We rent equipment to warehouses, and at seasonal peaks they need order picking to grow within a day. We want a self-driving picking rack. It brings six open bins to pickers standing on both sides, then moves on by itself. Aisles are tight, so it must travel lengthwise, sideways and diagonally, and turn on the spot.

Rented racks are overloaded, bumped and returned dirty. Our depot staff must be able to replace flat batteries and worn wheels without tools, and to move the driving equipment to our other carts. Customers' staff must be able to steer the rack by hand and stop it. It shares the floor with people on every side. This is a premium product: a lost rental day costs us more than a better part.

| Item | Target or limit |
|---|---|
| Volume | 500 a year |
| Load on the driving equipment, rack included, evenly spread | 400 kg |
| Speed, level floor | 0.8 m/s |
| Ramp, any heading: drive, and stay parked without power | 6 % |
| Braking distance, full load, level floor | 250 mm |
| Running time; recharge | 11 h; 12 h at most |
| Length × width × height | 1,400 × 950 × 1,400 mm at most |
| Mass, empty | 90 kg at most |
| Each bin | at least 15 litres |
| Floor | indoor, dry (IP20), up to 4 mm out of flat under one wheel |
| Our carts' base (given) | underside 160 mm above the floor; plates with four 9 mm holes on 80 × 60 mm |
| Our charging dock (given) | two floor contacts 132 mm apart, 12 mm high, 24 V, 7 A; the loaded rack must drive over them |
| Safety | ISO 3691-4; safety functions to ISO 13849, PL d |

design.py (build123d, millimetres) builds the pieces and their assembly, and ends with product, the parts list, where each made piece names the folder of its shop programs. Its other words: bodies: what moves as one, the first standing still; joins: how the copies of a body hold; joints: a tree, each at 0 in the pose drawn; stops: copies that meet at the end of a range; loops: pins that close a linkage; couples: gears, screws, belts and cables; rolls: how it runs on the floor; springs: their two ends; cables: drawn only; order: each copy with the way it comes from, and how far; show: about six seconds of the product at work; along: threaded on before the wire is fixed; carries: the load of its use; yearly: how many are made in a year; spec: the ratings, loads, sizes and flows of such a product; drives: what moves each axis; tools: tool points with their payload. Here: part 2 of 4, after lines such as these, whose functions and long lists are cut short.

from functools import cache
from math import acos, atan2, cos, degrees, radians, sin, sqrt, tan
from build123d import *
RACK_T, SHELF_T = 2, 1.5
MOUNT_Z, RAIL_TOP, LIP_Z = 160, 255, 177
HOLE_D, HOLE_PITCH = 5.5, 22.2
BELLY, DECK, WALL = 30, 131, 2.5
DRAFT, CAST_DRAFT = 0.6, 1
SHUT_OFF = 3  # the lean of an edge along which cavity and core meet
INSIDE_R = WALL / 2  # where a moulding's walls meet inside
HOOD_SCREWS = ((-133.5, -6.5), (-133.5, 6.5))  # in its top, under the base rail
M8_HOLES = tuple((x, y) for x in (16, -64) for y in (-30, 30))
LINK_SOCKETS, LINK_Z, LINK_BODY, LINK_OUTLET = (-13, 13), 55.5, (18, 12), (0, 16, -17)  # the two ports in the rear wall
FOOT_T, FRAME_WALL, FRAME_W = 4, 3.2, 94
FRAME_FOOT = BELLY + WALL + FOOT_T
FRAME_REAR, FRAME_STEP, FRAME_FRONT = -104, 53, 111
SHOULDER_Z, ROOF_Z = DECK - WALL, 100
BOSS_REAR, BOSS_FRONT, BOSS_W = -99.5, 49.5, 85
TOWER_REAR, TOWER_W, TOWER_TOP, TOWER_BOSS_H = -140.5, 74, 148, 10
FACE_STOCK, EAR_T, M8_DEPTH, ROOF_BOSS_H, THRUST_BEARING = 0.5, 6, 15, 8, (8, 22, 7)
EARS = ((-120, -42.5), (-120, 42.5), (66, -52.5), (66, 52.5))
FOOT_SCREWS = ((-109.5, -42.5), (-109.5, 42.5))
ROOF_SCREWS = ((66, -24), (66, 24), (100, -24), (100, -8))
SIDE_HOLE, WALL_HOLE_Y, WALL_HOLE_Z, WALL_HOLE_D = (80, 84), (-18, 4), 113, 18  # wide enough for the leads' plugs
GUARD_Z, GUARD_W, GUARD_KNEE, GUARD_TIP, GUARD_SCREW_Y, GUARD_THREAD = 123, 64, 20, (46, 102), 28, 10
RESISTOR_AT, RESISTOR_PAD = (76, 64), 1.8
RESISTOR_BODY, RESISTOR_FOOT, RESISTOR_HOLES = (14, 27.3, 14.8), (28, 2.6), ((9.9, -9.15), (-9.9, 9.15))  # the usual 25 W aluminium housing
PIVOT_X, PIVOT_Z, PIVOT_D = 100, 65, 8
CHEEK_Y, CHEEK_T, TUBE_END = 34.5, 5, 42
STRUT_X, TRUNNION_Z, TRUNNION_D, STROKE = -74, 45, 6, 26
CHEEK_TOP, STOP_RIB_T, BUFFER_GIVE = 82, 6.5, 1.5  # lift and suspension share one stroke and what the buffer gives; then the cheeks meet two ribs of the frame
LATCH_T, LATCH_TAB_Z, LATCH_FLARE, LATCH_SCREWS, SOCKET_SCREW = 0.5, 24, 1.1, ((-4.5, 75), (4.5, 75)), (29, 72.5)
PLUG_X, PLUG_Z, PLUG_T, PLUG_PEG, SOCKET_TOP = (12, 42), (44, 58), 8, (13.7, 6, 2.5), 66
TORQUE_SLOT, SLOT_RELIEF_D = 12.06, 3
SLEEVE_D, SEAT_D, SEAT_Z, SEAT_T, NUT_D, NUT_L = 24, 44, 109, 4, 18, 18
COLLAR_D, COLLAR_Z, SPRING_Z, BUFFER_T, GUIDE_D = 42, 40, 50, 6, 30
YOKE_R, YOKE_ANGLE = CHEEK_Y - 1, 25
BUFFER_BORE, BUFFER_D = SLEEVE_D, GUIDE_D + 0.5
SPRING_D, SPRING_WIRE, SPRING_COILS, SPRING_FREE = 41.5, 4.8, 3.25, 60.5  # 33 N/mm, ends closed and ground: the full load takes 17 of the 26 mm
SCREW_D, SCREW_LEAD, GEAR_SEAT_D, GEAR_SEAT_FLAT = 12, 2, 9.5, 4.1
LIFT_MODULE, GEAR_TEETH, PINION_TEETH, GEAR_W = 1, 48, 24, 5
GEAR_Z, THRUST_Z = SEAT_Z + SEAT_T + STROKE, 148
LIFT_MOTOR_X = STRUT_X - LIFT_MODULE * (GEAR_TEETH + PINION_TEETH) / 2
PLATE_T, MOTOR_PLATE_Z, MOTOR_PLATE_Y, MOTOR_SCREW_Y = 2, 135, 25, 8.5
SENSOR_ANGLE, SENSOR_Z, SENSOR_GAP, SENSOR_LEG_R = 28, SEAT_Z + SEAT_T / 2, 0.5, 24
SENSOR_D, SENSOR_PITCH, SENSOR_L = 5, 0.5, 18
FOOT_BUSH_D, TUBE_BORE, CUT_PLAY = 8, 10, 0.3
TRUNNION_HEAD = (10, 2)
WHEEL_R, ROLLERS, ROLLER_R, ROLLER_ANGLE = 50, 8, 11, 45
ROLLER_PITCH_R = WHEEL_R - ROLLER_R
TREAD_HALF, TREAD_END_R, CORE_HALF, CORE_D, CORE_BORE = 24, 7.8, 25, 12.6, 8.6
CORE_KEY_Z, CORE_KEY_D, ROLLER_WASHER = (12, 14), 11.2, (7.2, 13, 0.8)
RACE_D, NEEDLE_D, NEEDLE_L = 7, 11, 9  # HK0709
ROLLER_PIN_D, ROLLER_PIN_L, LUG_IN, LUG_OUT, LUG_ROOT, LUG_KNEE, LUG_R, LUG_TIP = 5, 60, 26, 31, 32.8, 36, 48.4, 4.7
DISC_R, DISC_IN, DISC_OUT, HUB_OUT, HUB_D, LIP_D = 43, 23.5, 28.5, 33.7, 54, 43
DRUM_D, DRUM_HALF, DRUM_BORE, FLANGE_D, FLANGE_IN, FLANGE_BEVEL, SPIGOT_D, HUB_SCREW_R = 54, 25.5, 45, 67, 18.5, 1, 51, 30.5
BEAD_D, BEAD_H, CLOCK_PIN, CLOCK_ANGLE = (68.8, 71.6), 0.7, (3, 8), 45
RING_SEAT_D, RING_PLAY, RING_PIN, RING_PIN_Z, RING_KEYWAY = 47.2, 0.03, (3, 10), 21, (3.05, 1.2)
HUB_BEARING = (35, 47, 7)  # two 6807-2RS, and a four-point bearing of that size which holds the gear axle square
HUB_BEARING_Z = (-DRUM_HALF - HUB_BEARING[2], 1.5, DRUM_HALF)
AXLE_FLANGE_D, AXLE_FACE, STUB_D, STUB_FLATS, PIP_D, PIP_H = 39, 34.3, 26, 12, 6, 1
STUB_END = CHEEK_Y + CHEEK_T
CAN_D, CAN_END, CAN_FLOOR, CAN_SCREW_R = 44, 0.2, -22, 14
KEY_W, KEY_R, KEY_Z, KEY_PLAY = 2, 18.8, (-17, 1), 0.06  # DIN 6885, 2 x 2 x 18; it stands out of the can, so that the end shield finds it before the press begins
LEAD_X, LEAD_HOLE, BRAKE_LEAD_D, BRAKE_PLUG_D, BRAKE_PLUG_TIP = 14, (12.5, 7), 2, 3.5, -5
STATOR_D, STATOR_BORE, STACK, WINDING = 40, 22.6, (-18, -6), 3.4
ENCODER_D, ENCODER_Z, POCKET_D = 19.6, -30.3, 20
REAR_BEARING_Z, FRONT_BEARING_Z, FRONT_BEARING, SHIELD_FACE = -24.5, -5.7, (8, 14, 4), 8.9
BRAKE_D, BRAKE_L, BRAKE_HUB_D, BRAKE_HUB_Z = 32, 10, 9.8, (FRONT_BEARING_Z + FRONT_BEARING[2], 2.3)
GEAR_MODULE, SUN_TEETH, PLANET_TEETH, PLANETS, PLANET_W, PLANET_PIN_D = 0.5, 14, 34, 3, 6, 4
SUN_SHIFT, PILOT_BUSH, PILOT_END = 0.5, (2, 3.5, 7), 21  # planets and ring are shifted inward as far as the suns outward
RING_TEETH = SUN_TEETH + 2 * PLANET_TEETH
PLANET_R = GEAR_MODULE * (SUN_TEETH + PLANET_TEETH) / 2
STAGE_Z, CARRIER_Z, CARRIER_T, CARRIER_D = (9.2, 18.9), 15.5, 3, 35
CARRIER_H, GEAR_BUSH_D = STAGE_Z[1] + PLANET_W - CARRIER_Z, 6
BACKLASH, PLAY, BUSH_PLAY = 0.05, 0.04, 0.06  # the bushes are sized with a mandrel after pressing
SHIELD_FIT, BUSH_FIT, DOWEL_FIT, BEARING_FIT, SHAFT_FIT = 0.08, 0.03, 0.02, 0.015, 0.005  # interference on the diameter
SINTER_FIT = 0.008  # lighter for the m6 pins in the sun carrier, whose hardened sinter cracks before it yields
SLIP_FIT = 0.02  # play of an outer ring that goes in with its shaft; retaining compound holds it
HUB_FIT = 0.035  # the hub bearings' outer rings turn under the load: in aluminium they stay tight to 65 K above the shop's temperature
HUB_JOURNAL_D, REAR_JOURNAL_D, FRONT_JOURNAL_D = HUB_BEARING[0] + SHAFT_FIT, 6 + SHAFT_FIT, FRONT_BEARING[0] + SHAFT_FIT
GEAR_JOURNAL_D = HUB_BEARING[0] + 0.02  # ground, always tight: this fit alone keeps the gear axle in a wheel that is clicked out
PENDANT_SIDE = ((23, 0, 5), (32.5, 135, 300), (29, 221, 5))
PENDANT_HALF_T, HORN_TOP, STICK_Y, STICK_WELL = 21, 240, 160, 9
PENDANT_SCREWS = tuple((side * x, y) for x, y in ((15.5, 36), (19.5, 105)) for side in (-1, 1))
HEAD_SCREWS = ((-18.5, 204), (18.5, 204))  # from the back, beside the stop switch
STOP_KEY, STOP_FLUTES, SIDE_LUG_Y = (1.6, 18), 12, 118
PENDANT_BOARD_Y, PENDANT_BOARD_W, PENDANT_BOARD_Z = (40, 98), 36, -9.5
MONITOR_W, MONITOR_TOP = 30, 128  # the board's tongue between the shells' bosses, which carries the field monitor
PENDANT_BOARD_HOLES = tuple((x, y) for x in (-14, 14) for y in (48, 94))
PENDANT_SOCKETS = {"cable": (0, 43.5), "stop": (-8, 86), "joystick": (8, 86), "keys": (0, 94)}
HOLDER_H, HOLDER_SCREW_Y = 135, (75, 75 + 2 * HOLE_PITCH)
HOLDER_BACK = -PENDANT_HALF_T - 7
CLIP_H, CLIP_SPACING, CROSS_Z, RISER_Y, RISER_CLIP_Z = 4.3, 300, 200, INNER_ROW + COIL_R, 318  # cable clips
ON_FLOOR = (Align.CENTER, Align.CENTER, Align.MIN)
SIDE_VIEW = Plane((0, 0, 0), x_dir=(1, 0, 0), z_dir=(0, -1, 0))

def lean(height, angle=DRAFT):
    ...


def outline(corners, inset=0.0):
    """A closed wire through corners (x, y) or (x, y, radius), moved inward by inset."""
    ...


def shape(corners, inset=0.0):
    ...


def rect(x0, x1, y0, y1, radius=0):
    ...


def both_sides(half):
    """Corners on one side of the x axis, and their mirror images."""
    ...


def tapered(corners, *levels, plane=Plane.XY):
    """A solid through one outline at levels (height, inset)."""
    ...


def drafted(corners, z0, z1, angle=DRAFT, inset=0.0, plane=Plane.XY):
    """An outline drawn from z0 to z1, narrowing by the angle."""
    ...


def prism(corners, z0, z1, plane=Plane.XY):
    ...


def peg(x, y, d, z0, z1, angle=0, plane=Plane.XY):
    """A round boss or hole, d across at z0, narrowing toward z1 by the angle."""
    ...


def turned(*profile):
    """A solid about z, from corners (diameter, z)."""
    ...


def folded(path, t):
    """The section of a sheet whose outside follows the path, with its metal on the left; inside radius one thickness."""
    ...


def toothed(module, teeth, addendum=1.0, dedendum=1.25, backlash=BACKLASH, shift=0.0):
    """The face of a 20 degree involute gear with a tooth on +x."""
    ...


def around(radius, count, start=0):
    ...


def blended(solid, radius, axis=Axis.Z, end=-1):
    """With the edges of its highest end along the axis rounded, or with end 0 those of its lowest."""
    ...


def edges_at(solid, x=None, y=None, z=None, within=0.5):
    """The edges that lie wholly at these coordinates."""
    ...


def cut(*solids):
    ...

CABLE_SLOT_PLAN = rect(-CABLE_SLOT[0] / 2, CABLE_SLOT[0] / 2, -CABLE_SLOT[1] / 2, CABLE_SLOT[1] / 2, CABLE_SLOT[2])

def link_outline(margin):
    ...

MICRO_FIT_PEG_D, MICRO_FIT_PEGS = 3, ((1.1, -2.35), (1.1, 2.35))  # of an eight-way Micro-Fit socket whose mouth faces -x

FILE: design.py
# ================================================================ frame, swing arm and lift
def frame_body(wall):
    """The casting's outside, or with a wall its room, which is open below and at the front."""
    foot, top = FRAME_FOOT - wall, MOUNT_Z + FACE_STOCK
    inset = wall - lean(wall, CAST_DRAFT)
    body = drafted(rect(FRAME_REAR, FRAME_FRONT + 10, -FRAME_W / 2, FRAME_W / 2, 0), foot, SHOULDER_Z - wall, CAST_DRAFT, inset)
    body = body.cut(prism([*((FRAME_FRONT - lean(z - FRAME_FOOT, SHUT_OFF), z) for z in (top, 0)), (200, 0), (200, top)], -60, 60, SIDE_VIEW))
    step = FRAME_STEP - wall
    body = body.cut(prism([(step + 0.5, ROOF_Z - wall, 1.5 + wall), (200, ROOF_Z - wall), (200, 200), (step + 0.5 - lean(100 + wall, CAST_DRAFT), 200)], -60, 60, SIDE_VIEW))
    tower = drafted(rect(TOWER_REAR, -85, -TOWER_W / 2, TOWER_W / 2, 13), foot, TOWER_TOP - wall, CAST_DRAFT, inset)
    boss = drafted(rect(BOSS_REAR, BOSS_FRONT, -BOSS_W / 2, BOSS_W / 2, 4), SHOULDER_Z - 5, top - wall - bool(wall), CAST_DRAFT, wall - 0.1)
    return body.fuse(tower, boss)


def cored_leads():
    """Tapered leads for the large threads."""
    return [peg(x, y, 6.2, MOUNT_Z + FACE_STOCK, MOUNT_Z - M8_DEPTH, 1.5) for x, y in M8_HOLES]


LINK_WALL_X = TOWER_REAR + lean(LINK_Z - FRAME_FOOT, CAST_DRAFT)


def link_windows(out):
    """In the tower's rear wall; the link sockets snap into them."""
    return [drafted(link_outline(0.2), LINK_WALL_X - out, LINK_WALL_X + FRAME_WALL + 0.5, 1.5, -lean(out, 1.5), Plane.YZ).moved(Pos(0, y, LINK_Z)) for y in LINK_SOCKETS]


TAIL_ANGLE = degrees(atan2(PIVOT_Z - TRUNNION_Z, PIVOT_X - STRUT_X))
ARM_SWING = TAIL_ANGLE + degrees(atan2(TRUNNION_Z + STROKE + BUFFER_GIVE - PIVOT_Z, PIVOT_X - STRUT_X))
ARM_RAISED = Pos(PIVOT_X, 0, PIVOT_Z) * Rot(0, ARM_SWING, 0) * Pos(-PIVOT_X, 0, -PIVOT_Z)
RESISTOR = Pos(RESISTOR_AT[0], FRAME_W / 2 + RESISTOR_PAD - lean(RESISTOR_AT[1] - FRAME_FOOT, CAST_DRAFT), RESISTOR_AT[1]) * Rot(CAST_DRAFT - 90, 0, 0)


def stop_rib(side):
    """It ties the guard's boss to the side wall and runs down that; its end lies flat on the cheek of the raised arm."""
    wall, inner = (FRAME_W - FRAME_WALL) / 2 - 1, CHEEK_Y - 1.5
    plan = [(GUARD_SCREW_Y, MOUNT_Z - 2), (GUARD_SCREW_Y, GUARD_Z + 1), (inner, GUARD_Z + 1), (inner + lean(GUARD_Z - CHEEK_TOP, CAST_DRAFT), CHEEK_TOP), (wall, CHEEK_TOP),
            (wall, SHOULDER_Z - 2), (BOSS_W / 2 - 2, SHOULDER_Z - 2), (BOSS_W / 2 - 2, MOUNT_Z - 2)]
    rib = prism([(side * y, z) for y, z in plan], -STOP_RIB_T, STOP_RIB_T, Plane.YZ) & drafted(rect(-STOP_RIB_T / 2, STOP_RIB_T / 2, -60, 60), MOUNT_Z, CHEEK_TOP, CAST_DRAFT)
    return rib.cut(prism(rect(-30, 30, -60, 60), 0, CHEEK_TOP).moved(ARM_RAISED))


@cache
def frame_casting():
    """As it leaves the die: with stock on the mounting face and in the bearing seat."""
    ceiling = MOUNT_Z + FACE_STOCK - FRAME_WALL - 1
    tower_ceiling = TOWER_TOP - FRAME_WALL
    wall_y = FRAME_W / 2 - 2
    with BuildPart() as frame:
        add(frame_body(0))
        for x, y in EARS:
            side, front = 1 if y > 0 else -1, max(x + 6, FRAME_REAR + 2)
            add(drafted([(x - 6, y - side * 7), (front, y - side * 7), (front, y + side * 4.5, 4), (x - 6, y + side * 4.5, 4)], FRAME_FOOT, FRAME_FOOT + EAR_T, 2))
        add([drafted(rect(PIVOT_X - 8, PIVOT_X + 8, side * (wall_y - 1), side * (wall_y + 5), 2), FRAME_FOOT, PIVOT_Z + 9, CAST_DRAFT) for side in (-1, 1)])
        pad_x, pad_z = RESISTOR_FOOT[0] / 2 + 2, RESISTOR_BODY[1] / 2 + 2
        add(drafted(rect(RESISTOR_AT[0] - pad_x, RESISTOR_AT[0] + pad_x + 3, wall_y - 1, FRAME_W / 2 + RESISTOR_PAD, 1.5), FRAME_FOOT, RESISTOR_AT[1] + pad_z, CAST_DRAFT))
        cut(frame_body(FRAME_WALL))
        for side in (-1, 1):
            add([stop_rib(side), peg(0, side * GUARD_SCREW_Y, 9.4, ceiling + 1, GUARD_Z, 1.5)])
        for x, y in M8_HOLES:
            side = 1 if y > 0 else -1
            add(drafted([(x - 7.5, y - side * 7.5, 7), (x + 7.5, y - side * 7.5, 7), (x + 7.5, side * (BOSS_W / 2 - 2)), (x - 7.5, side * (BOSS_W / 2 - 2))], ceiling + 1, MOUNT_Z - M8_DEPTH, 2))
        for side in (-1, 1):
            y = side * MOTOR_PLATE_Y
            add(drafted([(LIFT_MOTOR_X - 4.2, y - side * 4.2, 4), (LIFT_MOTOR_X + 4.2, y - side * 4.2, 4), (LIFT_MOTOR_X + 4.2, side * 33.5), (LIFT_MOTOR_X - 4.2, side * 33.5)], tower_ceiling + 1, MOTOR_PLATE_Z + PLATE_T, 2))
        add(peg(STRUT_X, 0, 30, ceiling + 1, THRUST_Z, 2))
        add([peg(x, y, 9, ROOF_Z - 1, ROOF_Z - ROOF_BOSS_H, 3) for x, y in ROOF_SCREWS])
        add([drafted(rect(x - 1.5, x + 1.5, -BOSS_W / 2 + 2, BOSS_W / 2 - 2), ceiling + 1, MOUNT_Z - 13, 2) for x in (M8_HOLES[0][0], -24)])
        add([peg(x, y, 7.5, tower_ceiling + 1, TOWER_TOP - TOWER_BOSS_H, 2) for x, y in HOOD_SCREWS])
        cut(peg(STRUT_X, 0, THRUST_BEARING[1] - 0.4, THRUST_Z, THRUST_Z + THRUST_BEARING[2], 2), peg(STRUT_X, 0, 16, THRUST_Z, ceiling, 2))
        cut(*cored_leads(), *link_windows(1))
    return frame.part


def make_frame():
    with BuildPart() as frame:
        add(frame_casting())
        split(bisect_by=Plane.XY.offset(MOUNT_Z), keep=Keep.BOTTOM)
        cut(peg(STRUT_X, 0, THRUST_BEARING[1] + SLIP_FIT, THRUST_Z, THRUST_Z + THRUST_BEARING[2]), peg(PIVOT_X, PIVOT_Z, PIVOT_D - DOWEL_FIT, -60, 60, plane=SIDE_VIEW))
        cut(*(peg(x, y, 8, MOUNT_Z, MOUNT_Z - M8_DEPTH) for x, y in M8_HOLES))
        cut(*(peg(x, y, 4, FRAME_FOOT, FRAME_FOOT + EAR_T) for x, y in EARS + FOOT_SCREWS), *(peg(x, y, 4, ROOF_Z, ROOF_Z - ROOF_BOSS_H) for x, y in ROOF_SCREWS))
        cut(*(peg(LIFT_MOTOR_X, side * MOTOR_PLATE_Y, 4, MOTOR_PLATE_Z, TOWER_TOP) for side in (-1, 1)))
        cut(*(peg(x, y, 3, TOWER_TOP, TOWER_TOP - TOWER_BOSS_H) for x, y in HOOD_SCREWS))
        cut(*(peg(0, side * GUARD_SCREW_Y, d, GUARD_Z, GUARD_Z + GUARD_THREAD + more) for side in (-1, 1) for d, more in ((4, 1.4), (3.3, 2.6))))
        cut(*(peg(x, y, 3, 0, -FRAME_WALL - RESISTOR_PAD - 1).moved(RESISTOR) for x, y in RESISTOR_HOLES))
        cut(*(peg(y, WALL_HOLE_Z, WALL_HOLE_D, FRAME_STEP - 6, FRAME_STEP + 1, plane=Plane.YZ) for y in WALL_HOLE_Y), peg(*SIDE_HOLE, WALL_HOLE_D, 40, 50, plane=SIDE_VIEW))
    return frame.part


def make_wheel_guard():
    """A mudguard between the wheel and the leads, which lie on it between the frame's two bosses.."""
    (reach, low), knee = GUARD_TIP, GUARD_KNEE
    with BuildPart() as guard:
        add(prism(folded([(reach, low), (knee, GUARD_Z), (-knee, GUARD_Z), (-reach, low)], PLATE_T), -GUARD_W / 2, GUARD_W / 2, SIDE_VIEW))
        cut(*(peg(0, side * GUARD_SCREW_Y, 4.5, GUARD_Z - PLATE_T, GUARD_Z) for side in (-1, 1)))
    return guard.part


def make_foot_plate():
    """Steadies the lead screw, and stops the spring seat against the lift's whole force: its own screws clamp it to the frame, metal on metal."""
    x, y = EARS[1]
    with BuildPart() as plate:
        add(prism(both_sides([(TOWER_REAR + 0.5, -y - 4.5, 3), (x + 17, -y - 4.5, 3), (STRUT_X - 14, -22, 6), (STRUT_X + 16, -14, 8)]), 0, FOOT_T))
        cut(*(peg(*hole, 4.5, 0, FOOT_T) for hole in EARS[:2] + FOOT_SCREWS), peg(STRUT_X, 0, FOOT_BUSH_D, 0, FOOT_T))
    return plate.part


SENSOR_AIM = Pos(STRUT_X, 0) * Rot(0, 0, -SENSOR_ANGLE)  # its x points through the home sensor at the strut's axis


def make_motor_plate():
    top = MOTOR_PLATE_Z + PLATE_T
    with BuildPart() as plate:
        add(prism(rect(LIFT_MOTOR_X - 9, LIFT_MOTOR_X + 9, -30.5, 30.5, 2), MOTOR_PLATE_Z, top))
        add(prism(folded([(-SENSOR_LEG_R, SENSOR_Z - 7), (-SENSOR_LEG_R, top), (-SENSOR_LEG_R - 13, top)], PLATE_T), -4.5, 4.5, SIDE_VIEW).moved(SENSOR_AIM))
        for y, d in ((0, 7.2), (MOTOR_SCREW_Y, 3.4), (-MOTOR_SCREW_Y, 3.4), (MOTOR_PLATE_Y, 4.5), (-MOTOR_PLATE_Y, 4.5)):
            cut(peg(LIFT_MOTOR_X, y, d, MOTOR_PLATE_Z, top))
        cut(peg(0, SENSOR_Z, SENSOR_D, -SENSOR_LEG_R - PLATE_T, -SENSOR_LEG_R, plane=Plane.YZ).moved(SENSOR_AIM))
    return plate.part


SLOT_MOUTH, SLOT_END = 41, WHEEL_R + sqrt(STUB_D ** 2 - STUB_FLATS ** 2) / 2


def cheek(under_side, tapped, slot_w, reliefs=()):
    """One side of the swing arm, drawn in the module's x and z: pivot eye, slot for the axle, fork for the strut."""
    tail = Pos(STRUT_X, TRUNNION_Z) * Rot(0, 0, TAIL_ANGLE)
    tip = [(*tuple((tail * Pos(-7, y)).position)[:2], 2) for y in (9, -8.5)]
    plan = [(PIVOT_X, PIVOT_Z + 10.5), (10, CHEEK_TOP, 30), (-14, CHEEK_TOP, 14), *tip, (-40, 39, 30), *under_side, (PIVOT_X, PIVOT_Z - 10.5)]
    slot = slot_w / 2
    with BuildPart() as side:
        with BuildSketch():
            add(shape(plan))
            with Locations((PIVOT_X, PIVOT_Z)):
                Circle(10.5)
                Circle(7.1, mode=Mode.SUBTRACT)
            with Locations(tail * Pos(-5, 0)):
                SlotCenterToCenter(14, TRUNNION_D + CUT_PLAY, mode=Mode.SUBTRACT)
            mouth = shape([(-slot - 2, SLOT_MOUTH - 4), (slot + 2, SLOT_MOUTH - 4), (slot, SLOT_MOUTH), (slot, 70), (-slot, 70), (-slot, SLOT_MOUTH)])
            seat = Face(Wire.make_circle(STUB_D / 2 + 0.1)).moved(Pos(0, WHEEL_R - 0.1)).fuse(shape(rect(-10, 10, 30, WHEEL_R))).clean()
            add(mouth & seat, mode=Mode.SUBTRACT)
        extrude(amount=CHEEK_T)
        cut(*(peg(x, z, 3, 0, CHEEK_T) for x, z in tapped), *(peg(x, z, SLOT_RELIEF_D, 0, CHEEK_T) for x, z in reliefs))
    return side.part

def make_motor_cheek():
    edge, notch = PLUG_X[0] - CUT_PLAY, SOCKET_TOP + CUT_PLAY
    return cheek([(edge, 39, 1), (edge, notch, 1), (58, notch, 20)], (*LATCH_SCREWS, SOCKET_SCREW), STUB_FLATS + CUT_PLAY)


def make_gear_cheek(stock=0):
    """Its slot takes the drive's whole reaction, and is milled to fit the flats."""
    return cheek([(20, 39, 8), (48, 56, 30)], LATCH_SCREWS, TORQUE_SLOT - 2 * stock, [(side * STUB_FLATS / 2, SLOT_END) for side in (-1, 1)])


TUBE_SKIN = [(13.4, TUBE_END), (14, TUBE_END - 0.3), (14, CHEEK_Y), (16, CHEEK_Y)]


def make_pivot_tube():
    half = [(TUBE_BORE, TUBE_END - 0.3), (TUBE_BORE + 0.6, TUBE_END), *TUBE_SKIN]
    with BuildPart() as tube:
        add(turned(*half, *((d, -z) for d, z in reversed(half))))
    return tube.part


def make_latch():
    """A leaf that snaps over the axle's pip; its flared tip is the lead-in, and reaches below the tray, where a finger pulls it out to let the wheel go."""
    top, knee = LATCH_SCREWS[0][1] + 4.5, WHEEL_R - 7
    with BuildPart() as latch:
        section = folded([(top, 0), (knee, 0), (LATCH_TAB_Z, -LATCH_FLARE)], LATCH_T)
        add(prism([(y, -z, r and r + 3 * LATCH_T) for y, z, r in section], -8.5, 8.5, Plane.YZ))
        cut(peg(0, WHEEL_R, PIP_D + 2 * CUT_PLAY, 0, LATCH_T), *(peg(x, y, 3.4, 0, LATCH_T) for x, y in LATCH_SCREWS))
    return latch.part


SEAT_TOP = SEAT_Z + SEAT_T
SEAT_BORE = [(NUT_D + 1, SEAT_TOP), (NUT_D, SEAT_TOP - 0.5), (NUT_D, SEAT_TOP - NUT_L), (13, SEAT_TOP - NUT_L), (13, FRAME_FOOT)]
SEAT_SKIN = [(SLEEVE_D - 1.1, FRAME_FOOT), (SLEEVE_D - 0.08, FRAME_FOOT + 0.5), (SLEEVE_D - 0.08, SEAT_Z), (SEAT_D, SEAT_Z), (SEAT_D, SEAT_TOP)]
SLOT_FLOOR, SLOT_W = 9.5, TRUNNION_D + 0.1
SLOT_Z = (TRUNNION_Z + 0.05, TRUNNION_Z + STROKE + 1)


def make_spring_seat():
    with BuildPart() as seat:
        add(turned(*SEAT_SKIN, *SEAT_BORE))
        for side in (-1, 1):
            with BuildSketch(SIDE_VIEW.offset(side * SLOT_FLOOR)):
                with Locations((0, sum(SLOT_Z) / 2)):
                    SlotCenterToCenter(SLOT_Z[1] - SLOT_Z[0], SLOT_W, rotation=90)
            extrude(amount=side * 4, mode=Mode.SUBTRACT)
    return seat.part


COLLAR_TOP = SEAT_Z - BUFFER_T - STROKE
COLLAR_SKIN = [(2 * YOKE_R, COLLAR_Z), (2 * YOKE_R, SPRING_Z), (GUIDE_D, SPRING_Z), (GUIDE_D, COLLAR_TOP - 1), (GUIDE_D - 2, COLLAR_TOP)]
COLLAR_BORE = [(SLEEVE_D + 1, COLLAR_TOP), (SLEEVE_D, COLLAR_TOP - 0.5), (SLEEVE_D, COLLAR_Z)]
YOKE_PLAN = [corner for side in (-1, 1) for corner in ((side * COLLAR_D / 2 / cos(radians(YOKE_ANGLE)), 0, COLLAR_D / 2), (0, side * COLLAR_D / 2 / sin(radians(YOKE_ANGLE))))]


def make_collar():
    """Its flange is a yoke, which holds the trunnion pins right up to the arm's cheeks."""
    with BuildPart() as collar:
        add(turned(*COLLAR_SKIN, *COLLAR_BORE))
        add(prism(YOKE_PLAN, COLLAR_Z, COLLAR_TOP), mode=Mode.INTERSECT)
        cut(peg(0, TRUNNION_Z, TRUNNION_D, -COLLAR_D, COLLAR_D, plane=SIDE_VIEW))
    return collar.part


TRUNNION_TIP, TRUNNION_NECK = SLOT_FLOOR + 0.3, STUB_END + CUT_PLAY
TRUNNION_SKIN = [(TRUNNION_D - 0.6, TRUNNION_TIP), (TRUNNION_D + DOWEL_FIT, TRUNNION_TIP + 0.3), (TRUNNION_D + DOWEL_FIT, TRUNNION_NECK), (TRUNNION_HEAD[0], TRUNNION_NECK),
                 (TRUNNION_HEAD[0], TRUNNION_NECK + TRUNNION_HEAD[1])]


def make_trunnion_pin():
    """Its tip keys the spring seat; its head holds the arm's tail against the wheel's side thrust."""
    with BuildPart() as pin:
        add(turned((0, TRUNNION_TIP), *TRUNNION_SKIN, (0, TRUNNION_SKIN[-1][1])))
    return pin.part


def make_spring():
    return ring(SPRING_D - 2 * SPRING_WIRE, SPRING_D, SEAT_Z - SPRING_Z)


def make_buffer():
    return ring(BUFFER_BORE, BUFFER_D, BUFFER_T)


def d_section(d, flat):
    return Face(Wire.make_circle(d / 2)).cut(shape(rect(flat, d, -d, d)))


GEAR_HUB_D, GEAR_HUB_H, LIFT_BACKLASH, MOTOR_SHAFT = 12.5, THRUST_Z - GEAR_Z, 0.1, (4, 1.5)  # the hub takes the screw's thrust to the bearing's inner ring
PINION_BORE = (MOTOR_SHAFT[0] + PLAY, MOTOR_SHAFT[1] + PLAY / 2)  # the flat drives; retaining compound holds it on


def make_lift_gear():
    with BuildPart() as gear:
        extrude(toothed(LIFT_MODULE, GEAR_TEETH, backlash=LIFT_BACKLASH), GEAR_W)
        Cylinder(GEAR_HUB_D / 2, GEAR_HUB_H, align=ON_FLOOR)
        extrude(d_section(GEAR_SEAT_D, GEAR_SEAT_FLAT), GEAR_HUB_H, dir=(0, 0, 1), mode=Mode.SUBTRACT)
    return gear.part


def make_lift_pinion():
    with BuildPart() as pinion:
        extrude(toothed(LIFT_MODULE, PINION_TEETH, backlash=LIFT_BACKLASH), GEAR_W)
        extrude(d_section(*PINION_BORE), GEAR_W, dir=(0, 0, 1), mode=Mode.SUBTRACT)
    return pinion.part


# ================================================================ wheel
def barrel(half, end_r, mid_r):
    """The solid of an arc turned about z."""
    arc = Edge.make_three_point_arc((end_r, 0, -half), (mid_r, 0, 0), (end_r, 0, half))
    sides = [Edge.make_line(a, b) for a, b in (((end_r, 0, half), (0, 0, half)), ((0, 0, half), (0, 0, -half)), ((0, 0, -half), (end_r, 0, -half)))]
    return Solid.revolve(Face(Wire([arc, *sides])), 360, Axis.Z)


def core_body():
    """A slim steel tube, which leaves the tread its thickness out to the ends. Two grooves key the tread."""
    grooves = [ring(CORE_KEY_D, 2 * ROLLER_R, CORE_KEY_Z[1] - CORE_KEY_Z[0]).moved(Pos(0, 0, z)) for z in (CORE_KEY_Z[0], -CORE_KEY_Z[1])]
    return peg(0, 0, CORE_D, -CORE_HALF, CORE_HALF).cut(*grooves)


CORE_SEAT = [(NEEDLE_D + 0.4, CORE_HALF), (NEEDLE_D, CORE_HALF - 0.3), (NEEDLE_D, CORE_HALF - NEEDLE_L), (CORE_BORE, CORE_HALF - NEEDLE_L)]


def make_roller_core():
    with BuildPart() as core:
        add(core_body())
        cut(turned((0, CORE_HALF), *CORE_SEAT, *((d, -z) for d, z in reversed(CORE_SEAT)), (0, -CORE_HALF)))
    return core.part


RACE_HALF, RACE_BORE, RACE_CHAMFER = LUG_IN - 0.05, ROLLER_PIN_D + PLAY, 0.3


def make_roller_sleeve():
    """The needles' raceway. It reaches from lug to lug and takes the bending, so that the pin in it only works in shear."""
    end = [(RACE_BORE, RACE_HALF - RACE_CHAMFER), (RACE_BORE + 2 * RACE_CHAMFER, RACE_HALF), (RACE_D - 2 * RACE_CHAMFER, RACE_HALF), (RACE_D, RACE_HALF - RACE_CHAMFER)]
    with BuildPart() as sleeve:
        add(turned(*end, *((d, -z) for d, z in reversed(end))))
    return sleeve.part


def make_roller_tread():
    """Its arc keeps the wheel's outline round from one roller to the next."""
    with BuildPart() as tread:
        add(barrel(TREAD_HALF, TREAD_END_R, ROLLER_R))
        cut(core_body())
    return tread.part


def roller_place(hand, k):
    return Rot(0, 0, 360 * k / ROLLERS) * Pos(ROLLER_PITCH_R, 0, 0) * Rot(-hand * ROLLER_ANGLE, 0, 0)


def lug_point(hand, along, across):
    """A point in a lug's plane (y, z), along the roller's axis and across it toward the lug's tip."""
    return hand * (along + across) / sqrt(2), (along - across) / sqrt(2)


def lug_notches(hand):
    """The room behind each lug, from which the pins go in; below it a knee carries the roller's load to the disc."""
    corners = [lug_point(hand, LUG_OUT, -12), lug_point(hand, LUG_OUT, 6), (hand * 28, DISC_OUT + 4)]
    notch = prism(corners, LUG_ROOT - 2, 60, Plane.YZ) & drafted(rect(LUG_KNEE, 70, -50, 50), DISC_OUT + 5, 10, SHUT_OFF)
    return [notch.rotate(Axis.Z, 360 * k / ROLLERS) for k in range(ROLLERS)]


CAST_SEAT, HUB_SEAT_D = DRUM_HALF + HUB_BEARING[2] - 0.3, HUB_BEARING[1] - HUB_FIT
CARRIER_SEAT = [(SPIGOT_D + 0.6, DISC_IN), (SPIGOT_D, DISC_IN + 0.3), (SPIGOT_D, DRUM_HALF + 0.2), (HUB_BEARING[1] + 0.6, DRUM_HALF + 0.2), (HUB_SEAT_D, DRUM_HALF + 0.5),
                (HUB_SEAT_D, DRUM_HALF + HUB_BEARING[2]), (LIP_D, DRUM_HALF + HUB_BEARING[2]), (LIP_D, HUB_OUT)]


@cache
def carrier_casting(hand):
    bead = [(BEAD_D[1], DISC_OUT), (BEAD_D[1] - 0.6, DISC_OUT + BEAD_H), (BEAD_D[0] + 0.6, DISC_OUT + BEAD_H), (BEAD_D[0], DISC_OUT)]
    corners = [lug_point(hand, LUG_IN, -LUG_IN), lug_point(hand, LUG_IN, LUG_TIP), lug_point(hand, LUG_OUT, LUG_TIP), (hand * 25.6, 40)]
    lug = prism(corners, LUG_ROOT - 2, 60, Plane.YZ) & drafted(rect(LUG_ROOT, 70, -50, 50), DISC_OUT, 10, 2)
    lug = lug & peg(0, 0, 2 * LUG_R, DISC_OUT, 10, 2)
    with BuildPart() as carrier:
        add(turned((SPIGOT_D - 0.6, DISC_IN), (2 * DISC_R - 0.3, DISC_IN), (2 * DISC_R, DISC_OUT), *bead, (HUB_D, DISC_OUT), (HUB_D - 0.8, HUB_OUT, 1.2), (LIP_D - 0.6, HUB_OUT),
                   (LIP_D - 0.5, CAST_SEAT), (HUB_BEARING[1] - 1, CAST_SEAT), (HUB_BEARING[1] - 0.5, DRUM_HALF - 0.1), (SPIGOT_D - 0.8, DRUM_HALF - 0.1)))
        add([lug.rotate(Axis.Z, 360 * k / ROLLERS) for k in range(ROLLERS)])
        cut(*lug_notches(hand), *(peg(x, y, 3.6, DISC_IN, DISC_OUT, CAST_DRAFT) for x, y in around(HUB_SCREW_R, 4)))
    return carrier.part


def lug_bore(k):
    """A pin slides through an even lug, where it is bonded, and is pressed into an odd lug of the other carrier."""
    return ROLLER_PIN_D + (-DOWEL_FIT if k % 2 else DOWEL_FIT)


CARRIER_PLACES = (Pos(), Rot(0, 0, 360 / ROLLERS) * Rot(180, 0, 0))
CLOCK_PIN_AT = around(HUB_SCREW_R, 1, CLOCK_ANGLE)[0]  # a dowel in each flange of the drum lines up the two carriers' lugs


def roller_carrier(hand):
    with BuildPart() as carrier:
        add(carrier_casting(hand))
        cut(turned((0, DISC_IN), *CARRIER_SEAT, (0, HUB_OUT)))
        cut(*(peg(0, 0, lug_bore(k), LUG_IN - 1, LUG_OUT + 1).moved(roller_place(hand, k)) for k in range(ROLLERS)))
        cut(peg(*CLOCK_PIN_AT, CLOCK_PIN[0] + DOWEL_FIT, DISC_IN, DISC_OUT))
    return carrier.part


def make_right_carrier():
    return roller_carrier(1)


def make_left_carrier():
    return roller_carrier(-1)


DRUM_END = [(DRUM_D, FLANGE_IN), (FLANGE_D - 2 * FLANGE_BEVEL, FLANGE_IN), (FLANGE_D, FLANGE_IN + FLANGE_BEVEL),
            (FLANGE_D, DISC_IN), (SPIGOT_D - PLAY, DISC_IN), (SPIGOT_D - PLAY, DRUM_HALF - 0.4), (SPIGOT_D - 0.8, DRUM_HALF)]
RING_Z = (HUB_BEARING_Z[1] + HUB_BEARING[2], DRUM_HALF)
DRUM_INSIDE = [(RING_SEAT_D + 0.6, DRUM_HALF), (RING_SEAT_D, DRUM_HALF - 0.4), (RING_SEAT_D, RING_Z[0] + 0.5), (HUB_SEAT_D, RING_Z[0]), (HUB_SEAT_D, HUB_BEARING_Z[1]),
               (DRUM_BORE, HUB_BEARING_Z[1]), (DRUM_BORE, -DRUM_HALF)]
RING_D, RING_TURN = RING_SEAT_D - RING_PLAY, Rot(0, 0, -10 * 360 / RING_TEETH)  # the keyway's pin lies between two screws
KEYWAY_R = RING_D / 2 - RING_KEYWAY[1]
RING_PIN_AT = RING_TURN * Pos(0, 0, RING_PIN_Z) * Rot(0, -90, 0)


def make_drum():
    with BuildPart() as drum:
        add(turned(*((d, -z) for d, z in reversed(DRUM_END)), *DRUM_END, *DRUM_INSIDE))
        for end in CARRIER_PLACES:
            cut(*(peg(x, y, 3, FLANGE_IN, DISC_IN).moved(end) for x, y in around(HUB_SCREW_R, 4)), peg(*CLOCK_PIN_AT, CLOCK_PIN[0] - DOWEL_FIT, FLANGE_IN, DISC_IN).moved(end))
        cut(peg(0, 0, RING_PIN[0] - DOWEL_FIT, KEYWAY_R, FLANGE_D / 2 + 1).moved(RING_PIN_AT))
    return drum.part


RING_RELIEF_D, RING_RELIEF = 43, 0.5
RING_SKIN = [(HUB_BEARING[1] - 0.8, RING_Z[0]), (RING_D, RING_Z[0] + 0.7), (RING_D, RING_Z[1])]


def ring_gaps():
    return toothed(GEAR_MODULE, RING_TEETH, addendum=1.2, dedendum=0.8, backlash=-BACKLASH, shift=-SUN_SHIFT)


def make_ring_gear():
    """It slides into the drum over a pin, and is bonded there, so that it doesn't swell the bearing's seat. Its rims space the outer rings of two hub bearings."""
    with BuildPart() as gear:
        add(turned((0, RING_Z[0] + RING_RELIEF), (RING_RELIEF_D, RING_Z[0] + RING_RELIEF), (RING_RELIEF_D, RING_Z[0]), *RING_SKIN,
                   (RING_RELIEF_D, RING_Z[1]), (RING_RELIEF_D, RING_Z[1] - RING_RELIEF), (0, RING_Z[1] - RING_RELIEF)))
        extrude(ring_gaps(), RING_Z[1], mode=Mode.SUBTRACT)
        cut(prism(rect(-RING_D, -KEYWAY_R, -RING_KEYWAY[0] / 2, RING_KEYWAY[0] / 2), *RING_Z))
    return gear.part


SUN_TURN = Rot(0, 0, 180 / SUN_TEETH)  # a gap faces the first planet


def sun_section():
    return toothed(GEAR_MODULE, SUN_TEETH, shift=SUN_SHIFT)


def planet_section():
    return toothed(GEAR_MODULE, PLANET_TEETH, shift=-SUN_SHIFT)


def make_planet():
    with BuildPart() as planet:
        extrude(planet_section(), PLANET_W)
        Hole(GEAR_BUSH_D / 2)
    return planet.part


def make_sun_carrier():
    """The first stage's carrier and the second stage's sun."""
    with BuildPart() as carrier:
        Cylinder(CARRIER_D / 2, CARRIER_T, align=ON_FLOOR)
        extrude(sun_section().moved(SUN_TURN), CARRIER_H)
        Hole(PILOT_BUSH[1] / 2)
        with Locations(around(PLANET_R, PLANETS)):
            Hole((PLANET_PIN_D - SINTER_FIT) / 2)
    return carrier.part


SUN_Z = (STAGE_Z[0] - 0.1, STAGE_Z[0] + PLANET_W + 0.1)
SUN_D, SUN_NECK_D = GEAR_MODULE * (SUN_TEETH + 2 + 2 * SUN_SHIFT), 6.2  # the hob runs out over the neck
SHAFT_SHOULDER_D, SUN_NECK_Z = 8.7, BRAKE_HUB_Z[1] + 0.8
SHAFT_TAIL = [(5.4, REAR_BEARING_Z - 0.2), (REAR_JOURNAL_D, REAR_BEARING_Z + 0.1), (REAR_JOURNAL_D, REAR_BEARING_Z + 5), (7.4, REAR_BEARING_Z + 5),
              (FRONT_JOURNAL_D, REAR_BEARING_Z + 5.3), (FRONT_JOURNAL_D, BRAKE_HUB_Z[1]), (SHAFT_SHOULDER_D, BRAKE_HUB_Z[1]), (SHAFT_SHOULDER_D, SUN_NECK_Z)]
SHAFT_NECK = [(SUN_NECK_D, SUN_NECK_Z), (SUN_NECK_D, SUN_Z[1])]
SHAFT_PILOT = [(PILOT_BUSH[0] - PLAY, SUN_Z[1]), (PILOT_BUSH[0] - PLAY, PILOT_END - 0.3), (PILOT_BUSH[0] - 0.6, PILOT_END)]


def make_rotor_shaft():
    with BuildPart() as shaft:
        add(turned((0, SHAFT_TAIL[0][1]), *SHAFT_TAIL, *SHAFT_NECK, *SHAFT_PILOT, (0, SHAFT_PILOT[-1][1])))
        extrude(sun_section().moved(Pos(0, 0, SUN_Z[0])), SUN_Z[1] - SUN_Z[0])
    return shaft.part


CAN_SKIN = [(POCKET_D - 0.6, -DRUM_HALF - 1), (POCKET_D - PLAY, -DRUM_HALF - 0.7), (POCKET_D - PLAY, -DRUM_HALF), (AXLE_FLANGE_D, -DRUM_HALF), (AXLE_FLANGE_D, -DRUM_HALF + 0.5), (CAN_D, -DRUM_HALF + 0.5), (CAN_D, CAN_END)]
CAN_INSIDE = [(STATOR_D + 0.6, CAN_END), (STATOR_D, CAN_END - 0.3), (STATOR_D, STACK[0]), (STATOR_D - 2, STACK[0]), (STATOR_D - 2, CAN_FLOOR + 0.3), (18, CAN_FLOOR + 0.3),
              (13.6, CAN_FLOOR + 0.3), (13 + SLIP_FIT, CAN_FLOOR), (13 + SLIP_FIT, REAR_BEARING_Z), (10, REAR_BEARING_Z), (10, -DRUM_HALF - 1)]
CAN_SCREWS = [around(CAN_SCREW_R, 1, angle)[0] for angle in (55, 180, -55)]  # clear of the stub


KEYWAY_W, RUN_OUT_D = KEY_W + KEY_PLAY, 3


def make_motor_can():
    """Its key clocks stator and end shield, so that the brake's plug meets its socket and the leads meet their hole."""
    with BuildPart() as can:
        add(turned(*CAN_SKIN, *CAN_INSIDE))
        cut(prism(rect(KEY_R, KEY_R + KEY_W, -KEYWAY_W / 2, KEYWAY_W / 2), STACK[0], CAN_END))
        cut(peg(0, STACK[0], RUN_OUT_D, KEY_R - 1, CAN_D / 2, plane=Plane.YZ))  # chip room at the keyway's end
        with Locations([(x, y, CAN_FLOOR + 0.3) for x, y in CAN_SCREWS]):
            CounterSinkHole(1.7, 3.45, 5, 90)
        cut(peg(LEAD_X, 0, LEAD_HOLE[1], -DRUM_HALF, CAN_FLOOR + 1))
    return can.part


SHIELD_Z, SHIELD_BOSS_D, BRAKE_Z, FRONT_SEAT_D = CAN_END - 2.5, 18, SHIELD_FACE - BRAKE_L, FRONT_BEARING[1] - BEARING_FIT
SHIELD_REAR = [(SHIELD_BOSS_D - 0.6, FRONT_BEARING_Z), (SHIELD_BOSS_D, FRONT_BEARING_Z + 0.3), (SHIELD_BOSS_D, SHIELD_Z), (STATOR_D - 0.6, SHIELD_Z), (STATOR_D + SHIELD_FIT, SHIELD_Z + 0.4),
               (STATOR_D + SHIELD_FIT, CAN_END), (CAN_D, CAN_END)]
SHIELD_FRONT = [(CAN_D, 1), (AXLE_FLANGE_D, 1), (AXLE_FLANGE_D, HUB_BEARING_Z[1]), (HUB_JOURNAL_D, HUB_BEARING_Z[1]), (HUB_JOURNAL_D, SHIELD_FACE - 0.4), (HUB_BEARING[0] - 0.8, SHIELD_FACE)]
SHIELD_INSIDE = [(BRAKE_D, SHIELD_FACE), (BRAKE_D, BRAKE_Z), (12, BRAKE_Z), (12, BRAKE_HUB_Z[0]), (FRONT_SEAT_D, BRAKE_HUB_Z[0]), (FRONT_SEAT_D, FRONT_BEARING_Z + 0.3), (FRONT_BEARING[1] + 0.6, FRONT_BEARING_Z)]


def make_end_shield():
    """It holds the front bearing in its boss, and the brake inside the seat of the middle hub bearing."""
    with BuildPart() as shield:
        add(turned(*SHIELD_REAR, *SHIELD_FRONT, *SHIELD_INSIDE))
        cut(peg(LEAD_X, 0, BRAKE_PLUG_D + 0.1, SHIELD_Z, BRAKE_Z))
        with BuildSketch(Plane.XY.offset(SHIELD_Z)):
            SlotCenterPoint((CAN_D / 2, 0), (KEY_R, 0), KEYWAY_W)
        extrude(amount=HUB_BEARING_Z[1] - SHIELD_Z, mode=Mode.SUBTRACT)
    return shield.part


def axle_skin(inner_face, journal):
    return [(HUB_BEARING[0] - 0.8, inner_face), (journal, inner_face + 0.4), (journal, DRUM_HALF + HUB_BEARING[2]), (AXLE_FLANGE_D, DRUM_HALF + HUB_BEARING[2]), (AXLE_FLANGE_D, AXLE_FACE),
            (STUB_D, AXLE_FACE), (STUB_D, STUB_END - 0.1), (PIP_D, STUB_END - 0.1), (PIP_D, STUB_END + PIP_H - 0.2), (PIP_D - 0.4, STUB_END + PIP_H)]


def axle(inner_face, journal):
    """A bearing seat, a flange, and a stub with two flats that take the drive's reaction."""
    body = turned((0, inner_face), *axle_skin(inner_face, journal), (0, STUB_END + PIP_H))
    return body.cut(*(prism(rect(side * STUB_FLATS / 2, side * STUB_D, -STUB_D, STUB_D), AXLE_FACE, STUB_END) for side in (-1, 1)))


GEAR_AXLE_FACE = STAGE_Z[1] + PLANET_W + 0.2
PIN_REAMED, PIN_DRILLED, PEG_DEPTH = (PLANET_PIN_D - DOWEL_FIT, 6.2), (PLANET_PIN_D - 0.2, 6.8), 3


def make_gear_axle():
    with BuildPart() as part:
        add(axle(GEAR_AXLE_FACE, GEAR_JOURNAL_D))
        cut(*(peg(x, y, d, GEAR_AXLE_FACE, GEAR_AXLE_FACE + depth) for x, y in around(PLANET_R, PLANETS) for d, depth in (PIN_REAMED, PIN_DRILLED)))
    return part.part


def make_motor_axle():
    with BuildPart() as part:
        add(axle(DRUM_HALF, HUB_JOURNAL_D))
        cut(peg(0, 0, POCKET_D, DRUM_HALF, -ENCODER_Z), peg(LEAD_HOLE[0], 0, LEAD_HOLE[1], DRUM_HALF, AXLE_FACE))
        cut(*(peg(x, y, 3, DRUM_HALF, AXLE_FACE) for x, y in CAN_SCREWS), peg(*PLUG_PEG, AXLE_FACE - PEG_DEPTH, AXLE_FACE))
    return part.part


def make_encoder_board():
    with BuildPart() as board:
        Cylinder(ENCODER_D / 2, 1, align=ON_FLOOR)
    return board.part


# ================================================================ pendant
PENDANT_PLAN = [*PENDANT_SIDE, *((-x, y, r) for x, y, r in reversed(PENDANT_SIDE))]
PENDANT_TOP = PENDANT_SIDE[-1][1]
KEY_PANEL = [(-11, 36, 2), (11, 36, 2), (11, 41, 0), (19, 44, 2), (21.5, 85, 30), (20, 98, 1), (14.5, 101, 2), (14.5, 109, 2), (21, 112, 1), (21, 133, 3),
             (0, 127, 45), (-21, 133, 3), (-21, 112, 1), (-14.5, 109, 2), (-14.5, 101, 2), (-20, 98, 1), (-21.5, 85, 30), (-19, 44, 2), (-11, 41, 0)]
STICK_PLAN = rect(-24, 24, 132, 188, 12)


def pendant_body(wall):
    body = drafted(PENDANT_PLAN, 0, PENDANT_HALF_T - wall, 3, inset=wall)
    return body.fillet(3.5 - wall, body.edges().group_by(Axis.Z)[-1])


def pendant_holes():
    """For the stop switch with its two keys, and for the cable: half in each shell."""
    wide, long = (size / 2 + 0.1 for size in STOP_KEY)
    keyway = prism(rect(-wide, wide, -long, long), -PENDANT_TOP - 1, 5 - PENDANT_TOP, SIDE_VIEW)
    return peg(0, 0, 16.2, -PENDANT_TOP - 1, 5 - PENDANT_TOP, plane=SIDE_VIEW).fuse(keyway), peg(0, 0, 9, -5, 1, plane=SIDE_VIEW)


def screw_wells(places):
    return [peg(x, y, 6.6, PENDANT_HALF_T, WALL, 1) for x, y in places]


def pendant_wells():
    """The joystick's well and the screws' recesses."""
    return blended(drafted(STICK_PLAN, PENDANT_HALF_T, PENDANT_HALF_T - STICK_WELL, 10, inset=0.8), INSIDE_R, end=0), *screw_wells(PENDANT_SCREWS)


def pendant_half(clamped, tapped):
    """A shell with the horns that guard the stop button. clamped: bosses under screw heads; tapped: bosses that take the other shell's screws."""
    with BuildPart() as half:
        add(pendant_body(0))
        for side in (-1, 1):
            horn = prism([(PENDANT_TOP - 6, 0), (HORN_TOP, 0), (HORN_TOP - 1, 11, 6), (PENDANT_TOP - 6, 17)], -40, 40, Plane.YZ)
            add(horn & drafted(rect(side * 23.2, side * 27.4, PENDANT_TOP - 10, HORN_TOP + 5), 0, 20, 2))
        cut(pendant_body(WALL))
        cut(*pendant_holes())
        add([peg(x, y, 10, PENDANT_HALF_T - 1, 0, 1) for x, y in clamped] + [peg(x, y, 6.2, PENDANT_HALF_T - 1, 0, DRAFT) for x, y in tapped])
        cut(*screw_wells(clamped), *(peg(x, y, 3.4, 0, WALL) for x, y in clamped), *(peg(x, y, 2.4, 0, 8.5, DRAFT) for x, y in tapped))
    return half.part


def make_pendant_front():
    top = PENDANT_HALF_T
    with BuildPart() as front:
        add(pendant_half(PENDANT_SCREWS, HEAD_SCREWS))
        add(drafted(STICK_PLAN, top - 1, top - STICK_WELL - WALL, 10, inset=-1.5))
        fillet(edges_at(front.part, y=STICK_PLAN[0][1] - 1.5, z=top - WALL), 1)  # all round the well
        add([drafted([(side * 29.6, SIDE_LUG_Y - 9), (side * 35, SIDE_LUG_Y, 4), (side * 30.8, SIDE_LUG_Y + 9)], 0, 7, 3) for side in (-1, 1)])
        cut(pendant_wells()[0], peg(0, STICK_Y, 22.2, 0, top))
        cut(prism(KEY_PANEL, top - 0.6, top), prism(rect(-6, 6, 88, 92, 1.5), top - WALL, top))
    return front.part


def make_pendant_back():
    with BuildPart() as back:
        add(pendant_half(HEAD_SCREWS, PENDANT_SCREWS))
        add([peg(x, y, 6.2, PENDANT_HALF_T - 1, -PENDANT_BOARD_Z, DRAFT) for x, y in PENDANT_BOARD_HOLES])
        cut(*(peg(x, y, 2.4, -PENDANT_BOARD_Z, 8.5 - PENDANT_BOARD_Z, DRAFT) for x, y in PENDANT_BOARD_HOLES))
    return back.part


PENDANT_BOARD_SIDE = [*((PENDANT_BOARD_W / 2, y, 2) for y in PENDANT_BOARD_Y), (MONITOR_W / 2, PENDANT_BOARD_Y[1] + (PENDANT_BOARD_W - MONITOR_W) / 2, 2), (MONITOR_W / 2, MONITOR_TOP, 2)]
PENDANT_BOARD_PLAN = [*PENDANT_BOARD_SIDE, *((-x, y, r) for x, y, r in reversed(PENDANT_BOARD_SIDE))]


def make_pendant_board():
    with BuildPart() as board:
        add(prism(PENDANT_BOARD_PLAN, 0, 1.6))
        cut(*(peg(x, y, 3.2, 0, 1.6) for x, y in PENDANT_BOARD_HOLES))
        x, y = PENDANT_SOCKETS["cable"]
        cut(*(peg(x + across, y + along, MICRO_FIT_PEG_D, 0, 1.6) for along, across in MICRO_FIT_PEGS))
    return board.part


def holder_body(wall):
    """In the holder's own frame z runs up along the pendant and y points to the rack."""
    ring_at = lambda z, half: outline(rect(-half + wall, half - wall, -PENDANT_HALF_T - 3.2 - lean(z, 1) + wall, -HOLDER_BACK - (wall and wall + lean(HOLDER_H - z)), 4 - wall)).moved(Pos(0, 0, z))
    return Solid.make_loft([ring_at(-WALL + wall, 26.5), ring_at(HOLDER_H, 36.2)], ruled=True)


def holder_room():
    """Its floor is a shallow vee, as the pendant's end is, with a groove that clears the shells' gates."""
    room = holder_body(WALL).cut(prism([(-40, lean(40, 3)), (0, 0), (40, lean(40, 3)), (40, -1), (-40, -1)], -50, 50, Plane.YZ))
    room = room.fillet(INSIDE_R, [edge for edge in edges_at(room, z=0, within=WALL) if abs(edge.center().Y) > WALL])
    return room.fuse(drafted(rect(-19, 19, -2, 2, 1), 0.5, -0.6, 10))


def holder_mouth():
    """Open for the keys, and slotted for the cord."""
    return prism([(-70, 58), (-18, 58, 6), (9, HOLDER_H + 1), (-70, HOLDER_H + 1)], -70, 70, Plane.YZ).fuse(drafted(rect(-7, 7, -70, 7), -WALL, 70, -SHUT_OFF))

def holder_holes(y):
    return [peg(0, z, HOLE_D, HOLDER_BACK + 5, -y, -DRAFT, SIDE_VIEW) for z in HOLDER_SCREW_Y]


def make_pendant_holder():
    with BuildPart() as holder:
        add(holder_body(0))
        cut(holder_room(), holder_mouth())
        cut(*holder_holes(40))
    return holder.part


# ================================================================ bought parts, to their catalogue sizes
def ring(bore, d, height):
    with BuildPart() as part:
        Cylinder(d / 2, height, align=ON_FLOOR)
        Hole(bore / 2)
    return part.part


def race(bore, d, height):
    """One ring of a ball bearing."""
    with BuildPart() as part:
        add(ring(bore, d, height))
        chamfer(part.edges().filter_by(GeomType.CIRCLE), 0.3)
    return part.part


def screw(d, length, head, key, top):
    with BuildPart() as part:
        add(turned((0, -length), (0.8 * d, -length), (d, 0.1 * d - length), *head, (0, top)))
        with BuildSketch(Plane.XY.offset(top)):
            RegularPolygon(key / 2, 6, major_radius=False)
        extrude(amount=-0.4 * d, mode=Mode.SUBTRACT)
    return part.part


def button_screw(d, length):
    """ISO 7380."""
    return screw(d, length, [(d, 0), (1.9 * d, 0), (1.9 * d, 0.1 * d), (1.5 * d, 0.4 * d), (0.85 * d, 0.55 * d)], {3: 2, 4: 2.5, 5: 3}[d], 0.55 * d)


def cap_screw(d, length):
    """ISO 4762."""
    return screw(d, length, [(d, 0), (1.625 * d, 0), (1.625 * d, 0.9 * d), (1.45 * d, d)], 0.75 * d, d)


def sunk_screw(d, length):
    """ISO 10642."""
    return screw(d, length, [(d, -0.62 * d), (2.24 * d, 0)], 2, 0)


def tapping_screw(d, length):
    return screw(d, length, [(d, 0), (1.9 * d, 0), (1.9 * d, 0.48 * d), (1.25 * d, 0.83 * d)], 0.6 * d, 0.83 * d)


def dowel(d, length):
    with BuildPart() as pin:
        add(turned((0, 0), (0.8 * d, 0), (d, 0.1 * d), (d, length - 0.1 * d), (0.8 * d, length), (0, length)))
    return pin.part


def flanged_bush(bore, d, length, flange_d, flange_t):
    """The flange stands on z = 0, the sleeve hangs below it."""
    with BuildPart() as bush:
        add(turned((bore + BUSH_PLAY, -length), (d - 0.5, -length), (d + BUSH_FIT, 0.4 - length), (d + BUSH_FIT, 0), (flange_d, 0), (flange_d, flange_t), (bore + BUSH_PLAY, flange_t)))
    return bush.part


def plain_bush(bore, d, length):
    with BuildPart() as bush:
        add(turned((bore + BUSH_PLAY, 0), (d - 0.4, 0), (d + BUSH_FIT, 0.3), (d + BUSH_FIT, length - 0.3), (d - 0.4, length), (bore + BUSH_PLAY, length)))
    return bush.part


def make_needle_bearing():
    bore, cup = RACE_D + PLAY / 2, NEEDLE_D + DOWEL_FIT
    with BuildPart() as bearing:
        add(turned((bore, -NEEDLE_L), (NEEDLE_D - 0.6, -NEEDLE_L), (cup, 0.3 - NEEDLE_L), (cup, 0), (bore, 0)))
    return bearing.part


def make_rail_grommet():
    with BuildPart() as grommet:
        add([tapered(CABLE_SLOT_PLAN, (z0, inset), (z1, inset)) for z0, z1, inset in ((-1.5, 0, -1.5), (0, RACK_T, 0), (RACK_T, RACK_T + 1.5, -1.5))])
        cut(tapered(CABLE_SLOT_PLAN, (-1.5, 1.5), (RACK_T + 1.5, 1.5)))
    return grommet.part


def open_grommet(hole, groove):
    with BuildPart() as grommet:
        add(turned((hole - 3, -1.5), (hole + 3, -1.5), (hole + 3, 0), (hole, 0), (hole, groove), (hole + 3, groove), (hole + 3, groove + 1.5), (hole - 3, groove + 1.5)))
    return grommet.part


def make_cable_clip():
    """The cable runs along x."""
    with BuildPart() as clip:
        Box(16, 16, 1.2, align=ON_FLOOR)
        add(peg(0, CLIP_H, 8.4, -4, 4, plane=Plane.YZ))
        cut(peg(0, CLIP_H, 6.1, -4, 4, plane=Plane.YZ), prism(rect(-4, 4, -2.2, 2.2), CLIP_H, 10))
    return clip.part


def make_clinch_nut():
    with BuildPart() as nut:
        add(turned((4, -0.9), (5.4, -0.9), (5.4, 0), (7.9, 0), (7.9, 2), (4, 2)))
    return nut.part


def lock_nut(d):
    """ISO 7040."""
    flats, hexagon, height = {5: (8, 4.7, 6.2), 6: (10, 5.2, 7)}[d]
    with BuildPart() as nut:
        with BuildSketch():
            RegularPolygon(flats / 2, 6, major_radius=False)
        extrude(amount=hexagon)
        Cylinder(0.45 * flats, height, align=ON_FLOOR)
        Hole(d / 2)
    return nut.part


def make_stator():
    with BuildPart() as stator:
        add(turned((STATOR_BORE + 1, STACK[0] - WINDING), (36, STACK[0] - WINDING, 1.5), (36, STACK[0]), (STATOR_D - PLAY, STACK[0]), (STATOR_D - PLAY, STACK[1]), (36, STACK[1]),
                   (36, STACK[1] + WINDING, 1.5), (STATOR_BORE + 1, STACK[1] + WINDING), (STATOR_BORE, STACK[1]), (STATOR_BORE, STACK[0])))
        cut(prism(rect(KEY_R - 0.1, STATOR_D, -KEYWAY_W / 2, KEYWAY_W / 2), *STACK))
        # the brake's socket, whose wires the motor's maker lays between two coils and into the motor's lead
        cut(peg(LEAD_X, 0, BRAKE_PLUG_D + 0.3, BRAKE_PLUG_TIP - 0.3, STACK[1] + WINDING), peg(LEAD_X, 0, BRAKE_LEAD_D, STACK[0] - WINDING, BRAKE_PLUG_TIP))
    return stator.part


def make_motor_key():
    with BuildPart() as key:
        add(prism(rect(KEY_R, KEY_R + KEY_W, -KEY_W / 2, KEY_W / 2), *KEY_Z))
        chamfer(key.edges().filter_by(Axis.Z, reverse=True), 0.3)
    return key.part


def make_brake():
    """Its plug stands through the end shield, which clocks it."""
    with BuildPart() as brake:
        add(ring(BRAKE_HUB_D + 0.2, BRAKE_D - PLAY, BRAKE_L).moved(Pos(0, 0, BRAKE_Z)))
        add(turned((0, BRAKE_PLUG_TIP), (BRAKE_PLUG_D - 1, BRAKE_PLUG_TIP), (BRAKE_PLUG_D, BRAKE_PLUG_TIP + 0.5), (BRAKE_PLUG_D, BRAKE_Z), (0, BRAKE_Z)).moved(Pos(LEAD_X, 0)))
    return brake.part


def make_braking_resistor():
    """Its fins are left off."""
    (wide, long, high), (span, foot) = RESISTOR_BODY, RESISTOR_FOOT
    with BuildPart() as resistor:
        add(prism([(-wide / 2, 0), (wide / 2, 0), (wide / 2, high, 3), (-wide / 2, high, 3)], -long / 2, long / 2, SIDE_VIEW))
        for x, y in RESISTOR_HOLES:
            add(prism(rect(0, span / 2 if x > 0 else -span / 2, y - 4.5, y + 4.5, 1), 0, foot))
            cut(peg(x, y, 3.2, 0, foot))
    return resistor.part


def wheel_blade(play, hand):
    """A groove, ahead of its middle or behind it, keys it to the wheel's hand."""
    blade = prism(rect(PLUG_X[0] + 1.5 - play, PLUG_X[1] - 1.5 + play, PLUG_Z[1] - 1, PLUG_Z[1] + 6 + 10 * play), AXLE_FACE + 1.5 - play, AXLE_FACE + PLUG_T - 1.5 + play, SIDE_VIEW)
    x = sum(PLUG_X) / 2 + hand * 7
    return blade.cut(prism(rect(x - 1 + play, x + 1 - play, PLUG_Z[1] - 2, PLUG_Z[1] + 9), AXLE_FACE + PLUG_T - 3 + play, AXLE_FACE + PLUG_T, SIDE_VIEW))


def wheel_plug(hand):
    """In the module's frame, as is the socket that it slides into. A boss and a peg seat it on the axle."""
    with BuildPart() as plug:
        add([prism(rect(*PLUG_X, *PLUG_Z, 1), AXLE_FACE, AXLE_FACE + PLUG_T, SIDE_VIEW), wheel_blade(0, hand)])
        add([peg(a, WHEEL_R + b, hole - PLAY, AXLE_FACE - 2.5, AXLE_FACE, plane=SIDE_VIEW) for a, b, hole in ((LEAD_HOLE[0], 0, LEAD_HOLE[1]), PLUG_PEG)])
    return plug.part


def wheel_socket(hand):
    x, z = SOCKET_SCREW
    with BuildPart() as socket:
        add(prism(rect(PLUG_X[0], PLUG_X[1] + 1, PLUG_Z[1] + 0.1, SOCKET_TOP), CHEEK_Y, AXLE_FACE + PLUG_T, SIDE_VIEW))
        add(prism(rect(x - 9, x + 9, SOCKET_TOP - 4, z + 4.5, 2), STUB_END, STUB_END + 1, SIDE_VIEW))
        cut(wheel_blade(0.05, hand), peg(x, z, 3.4, STUB_END, STUB_END + 1, plane=SIDE_VIEW))
    return socket.part
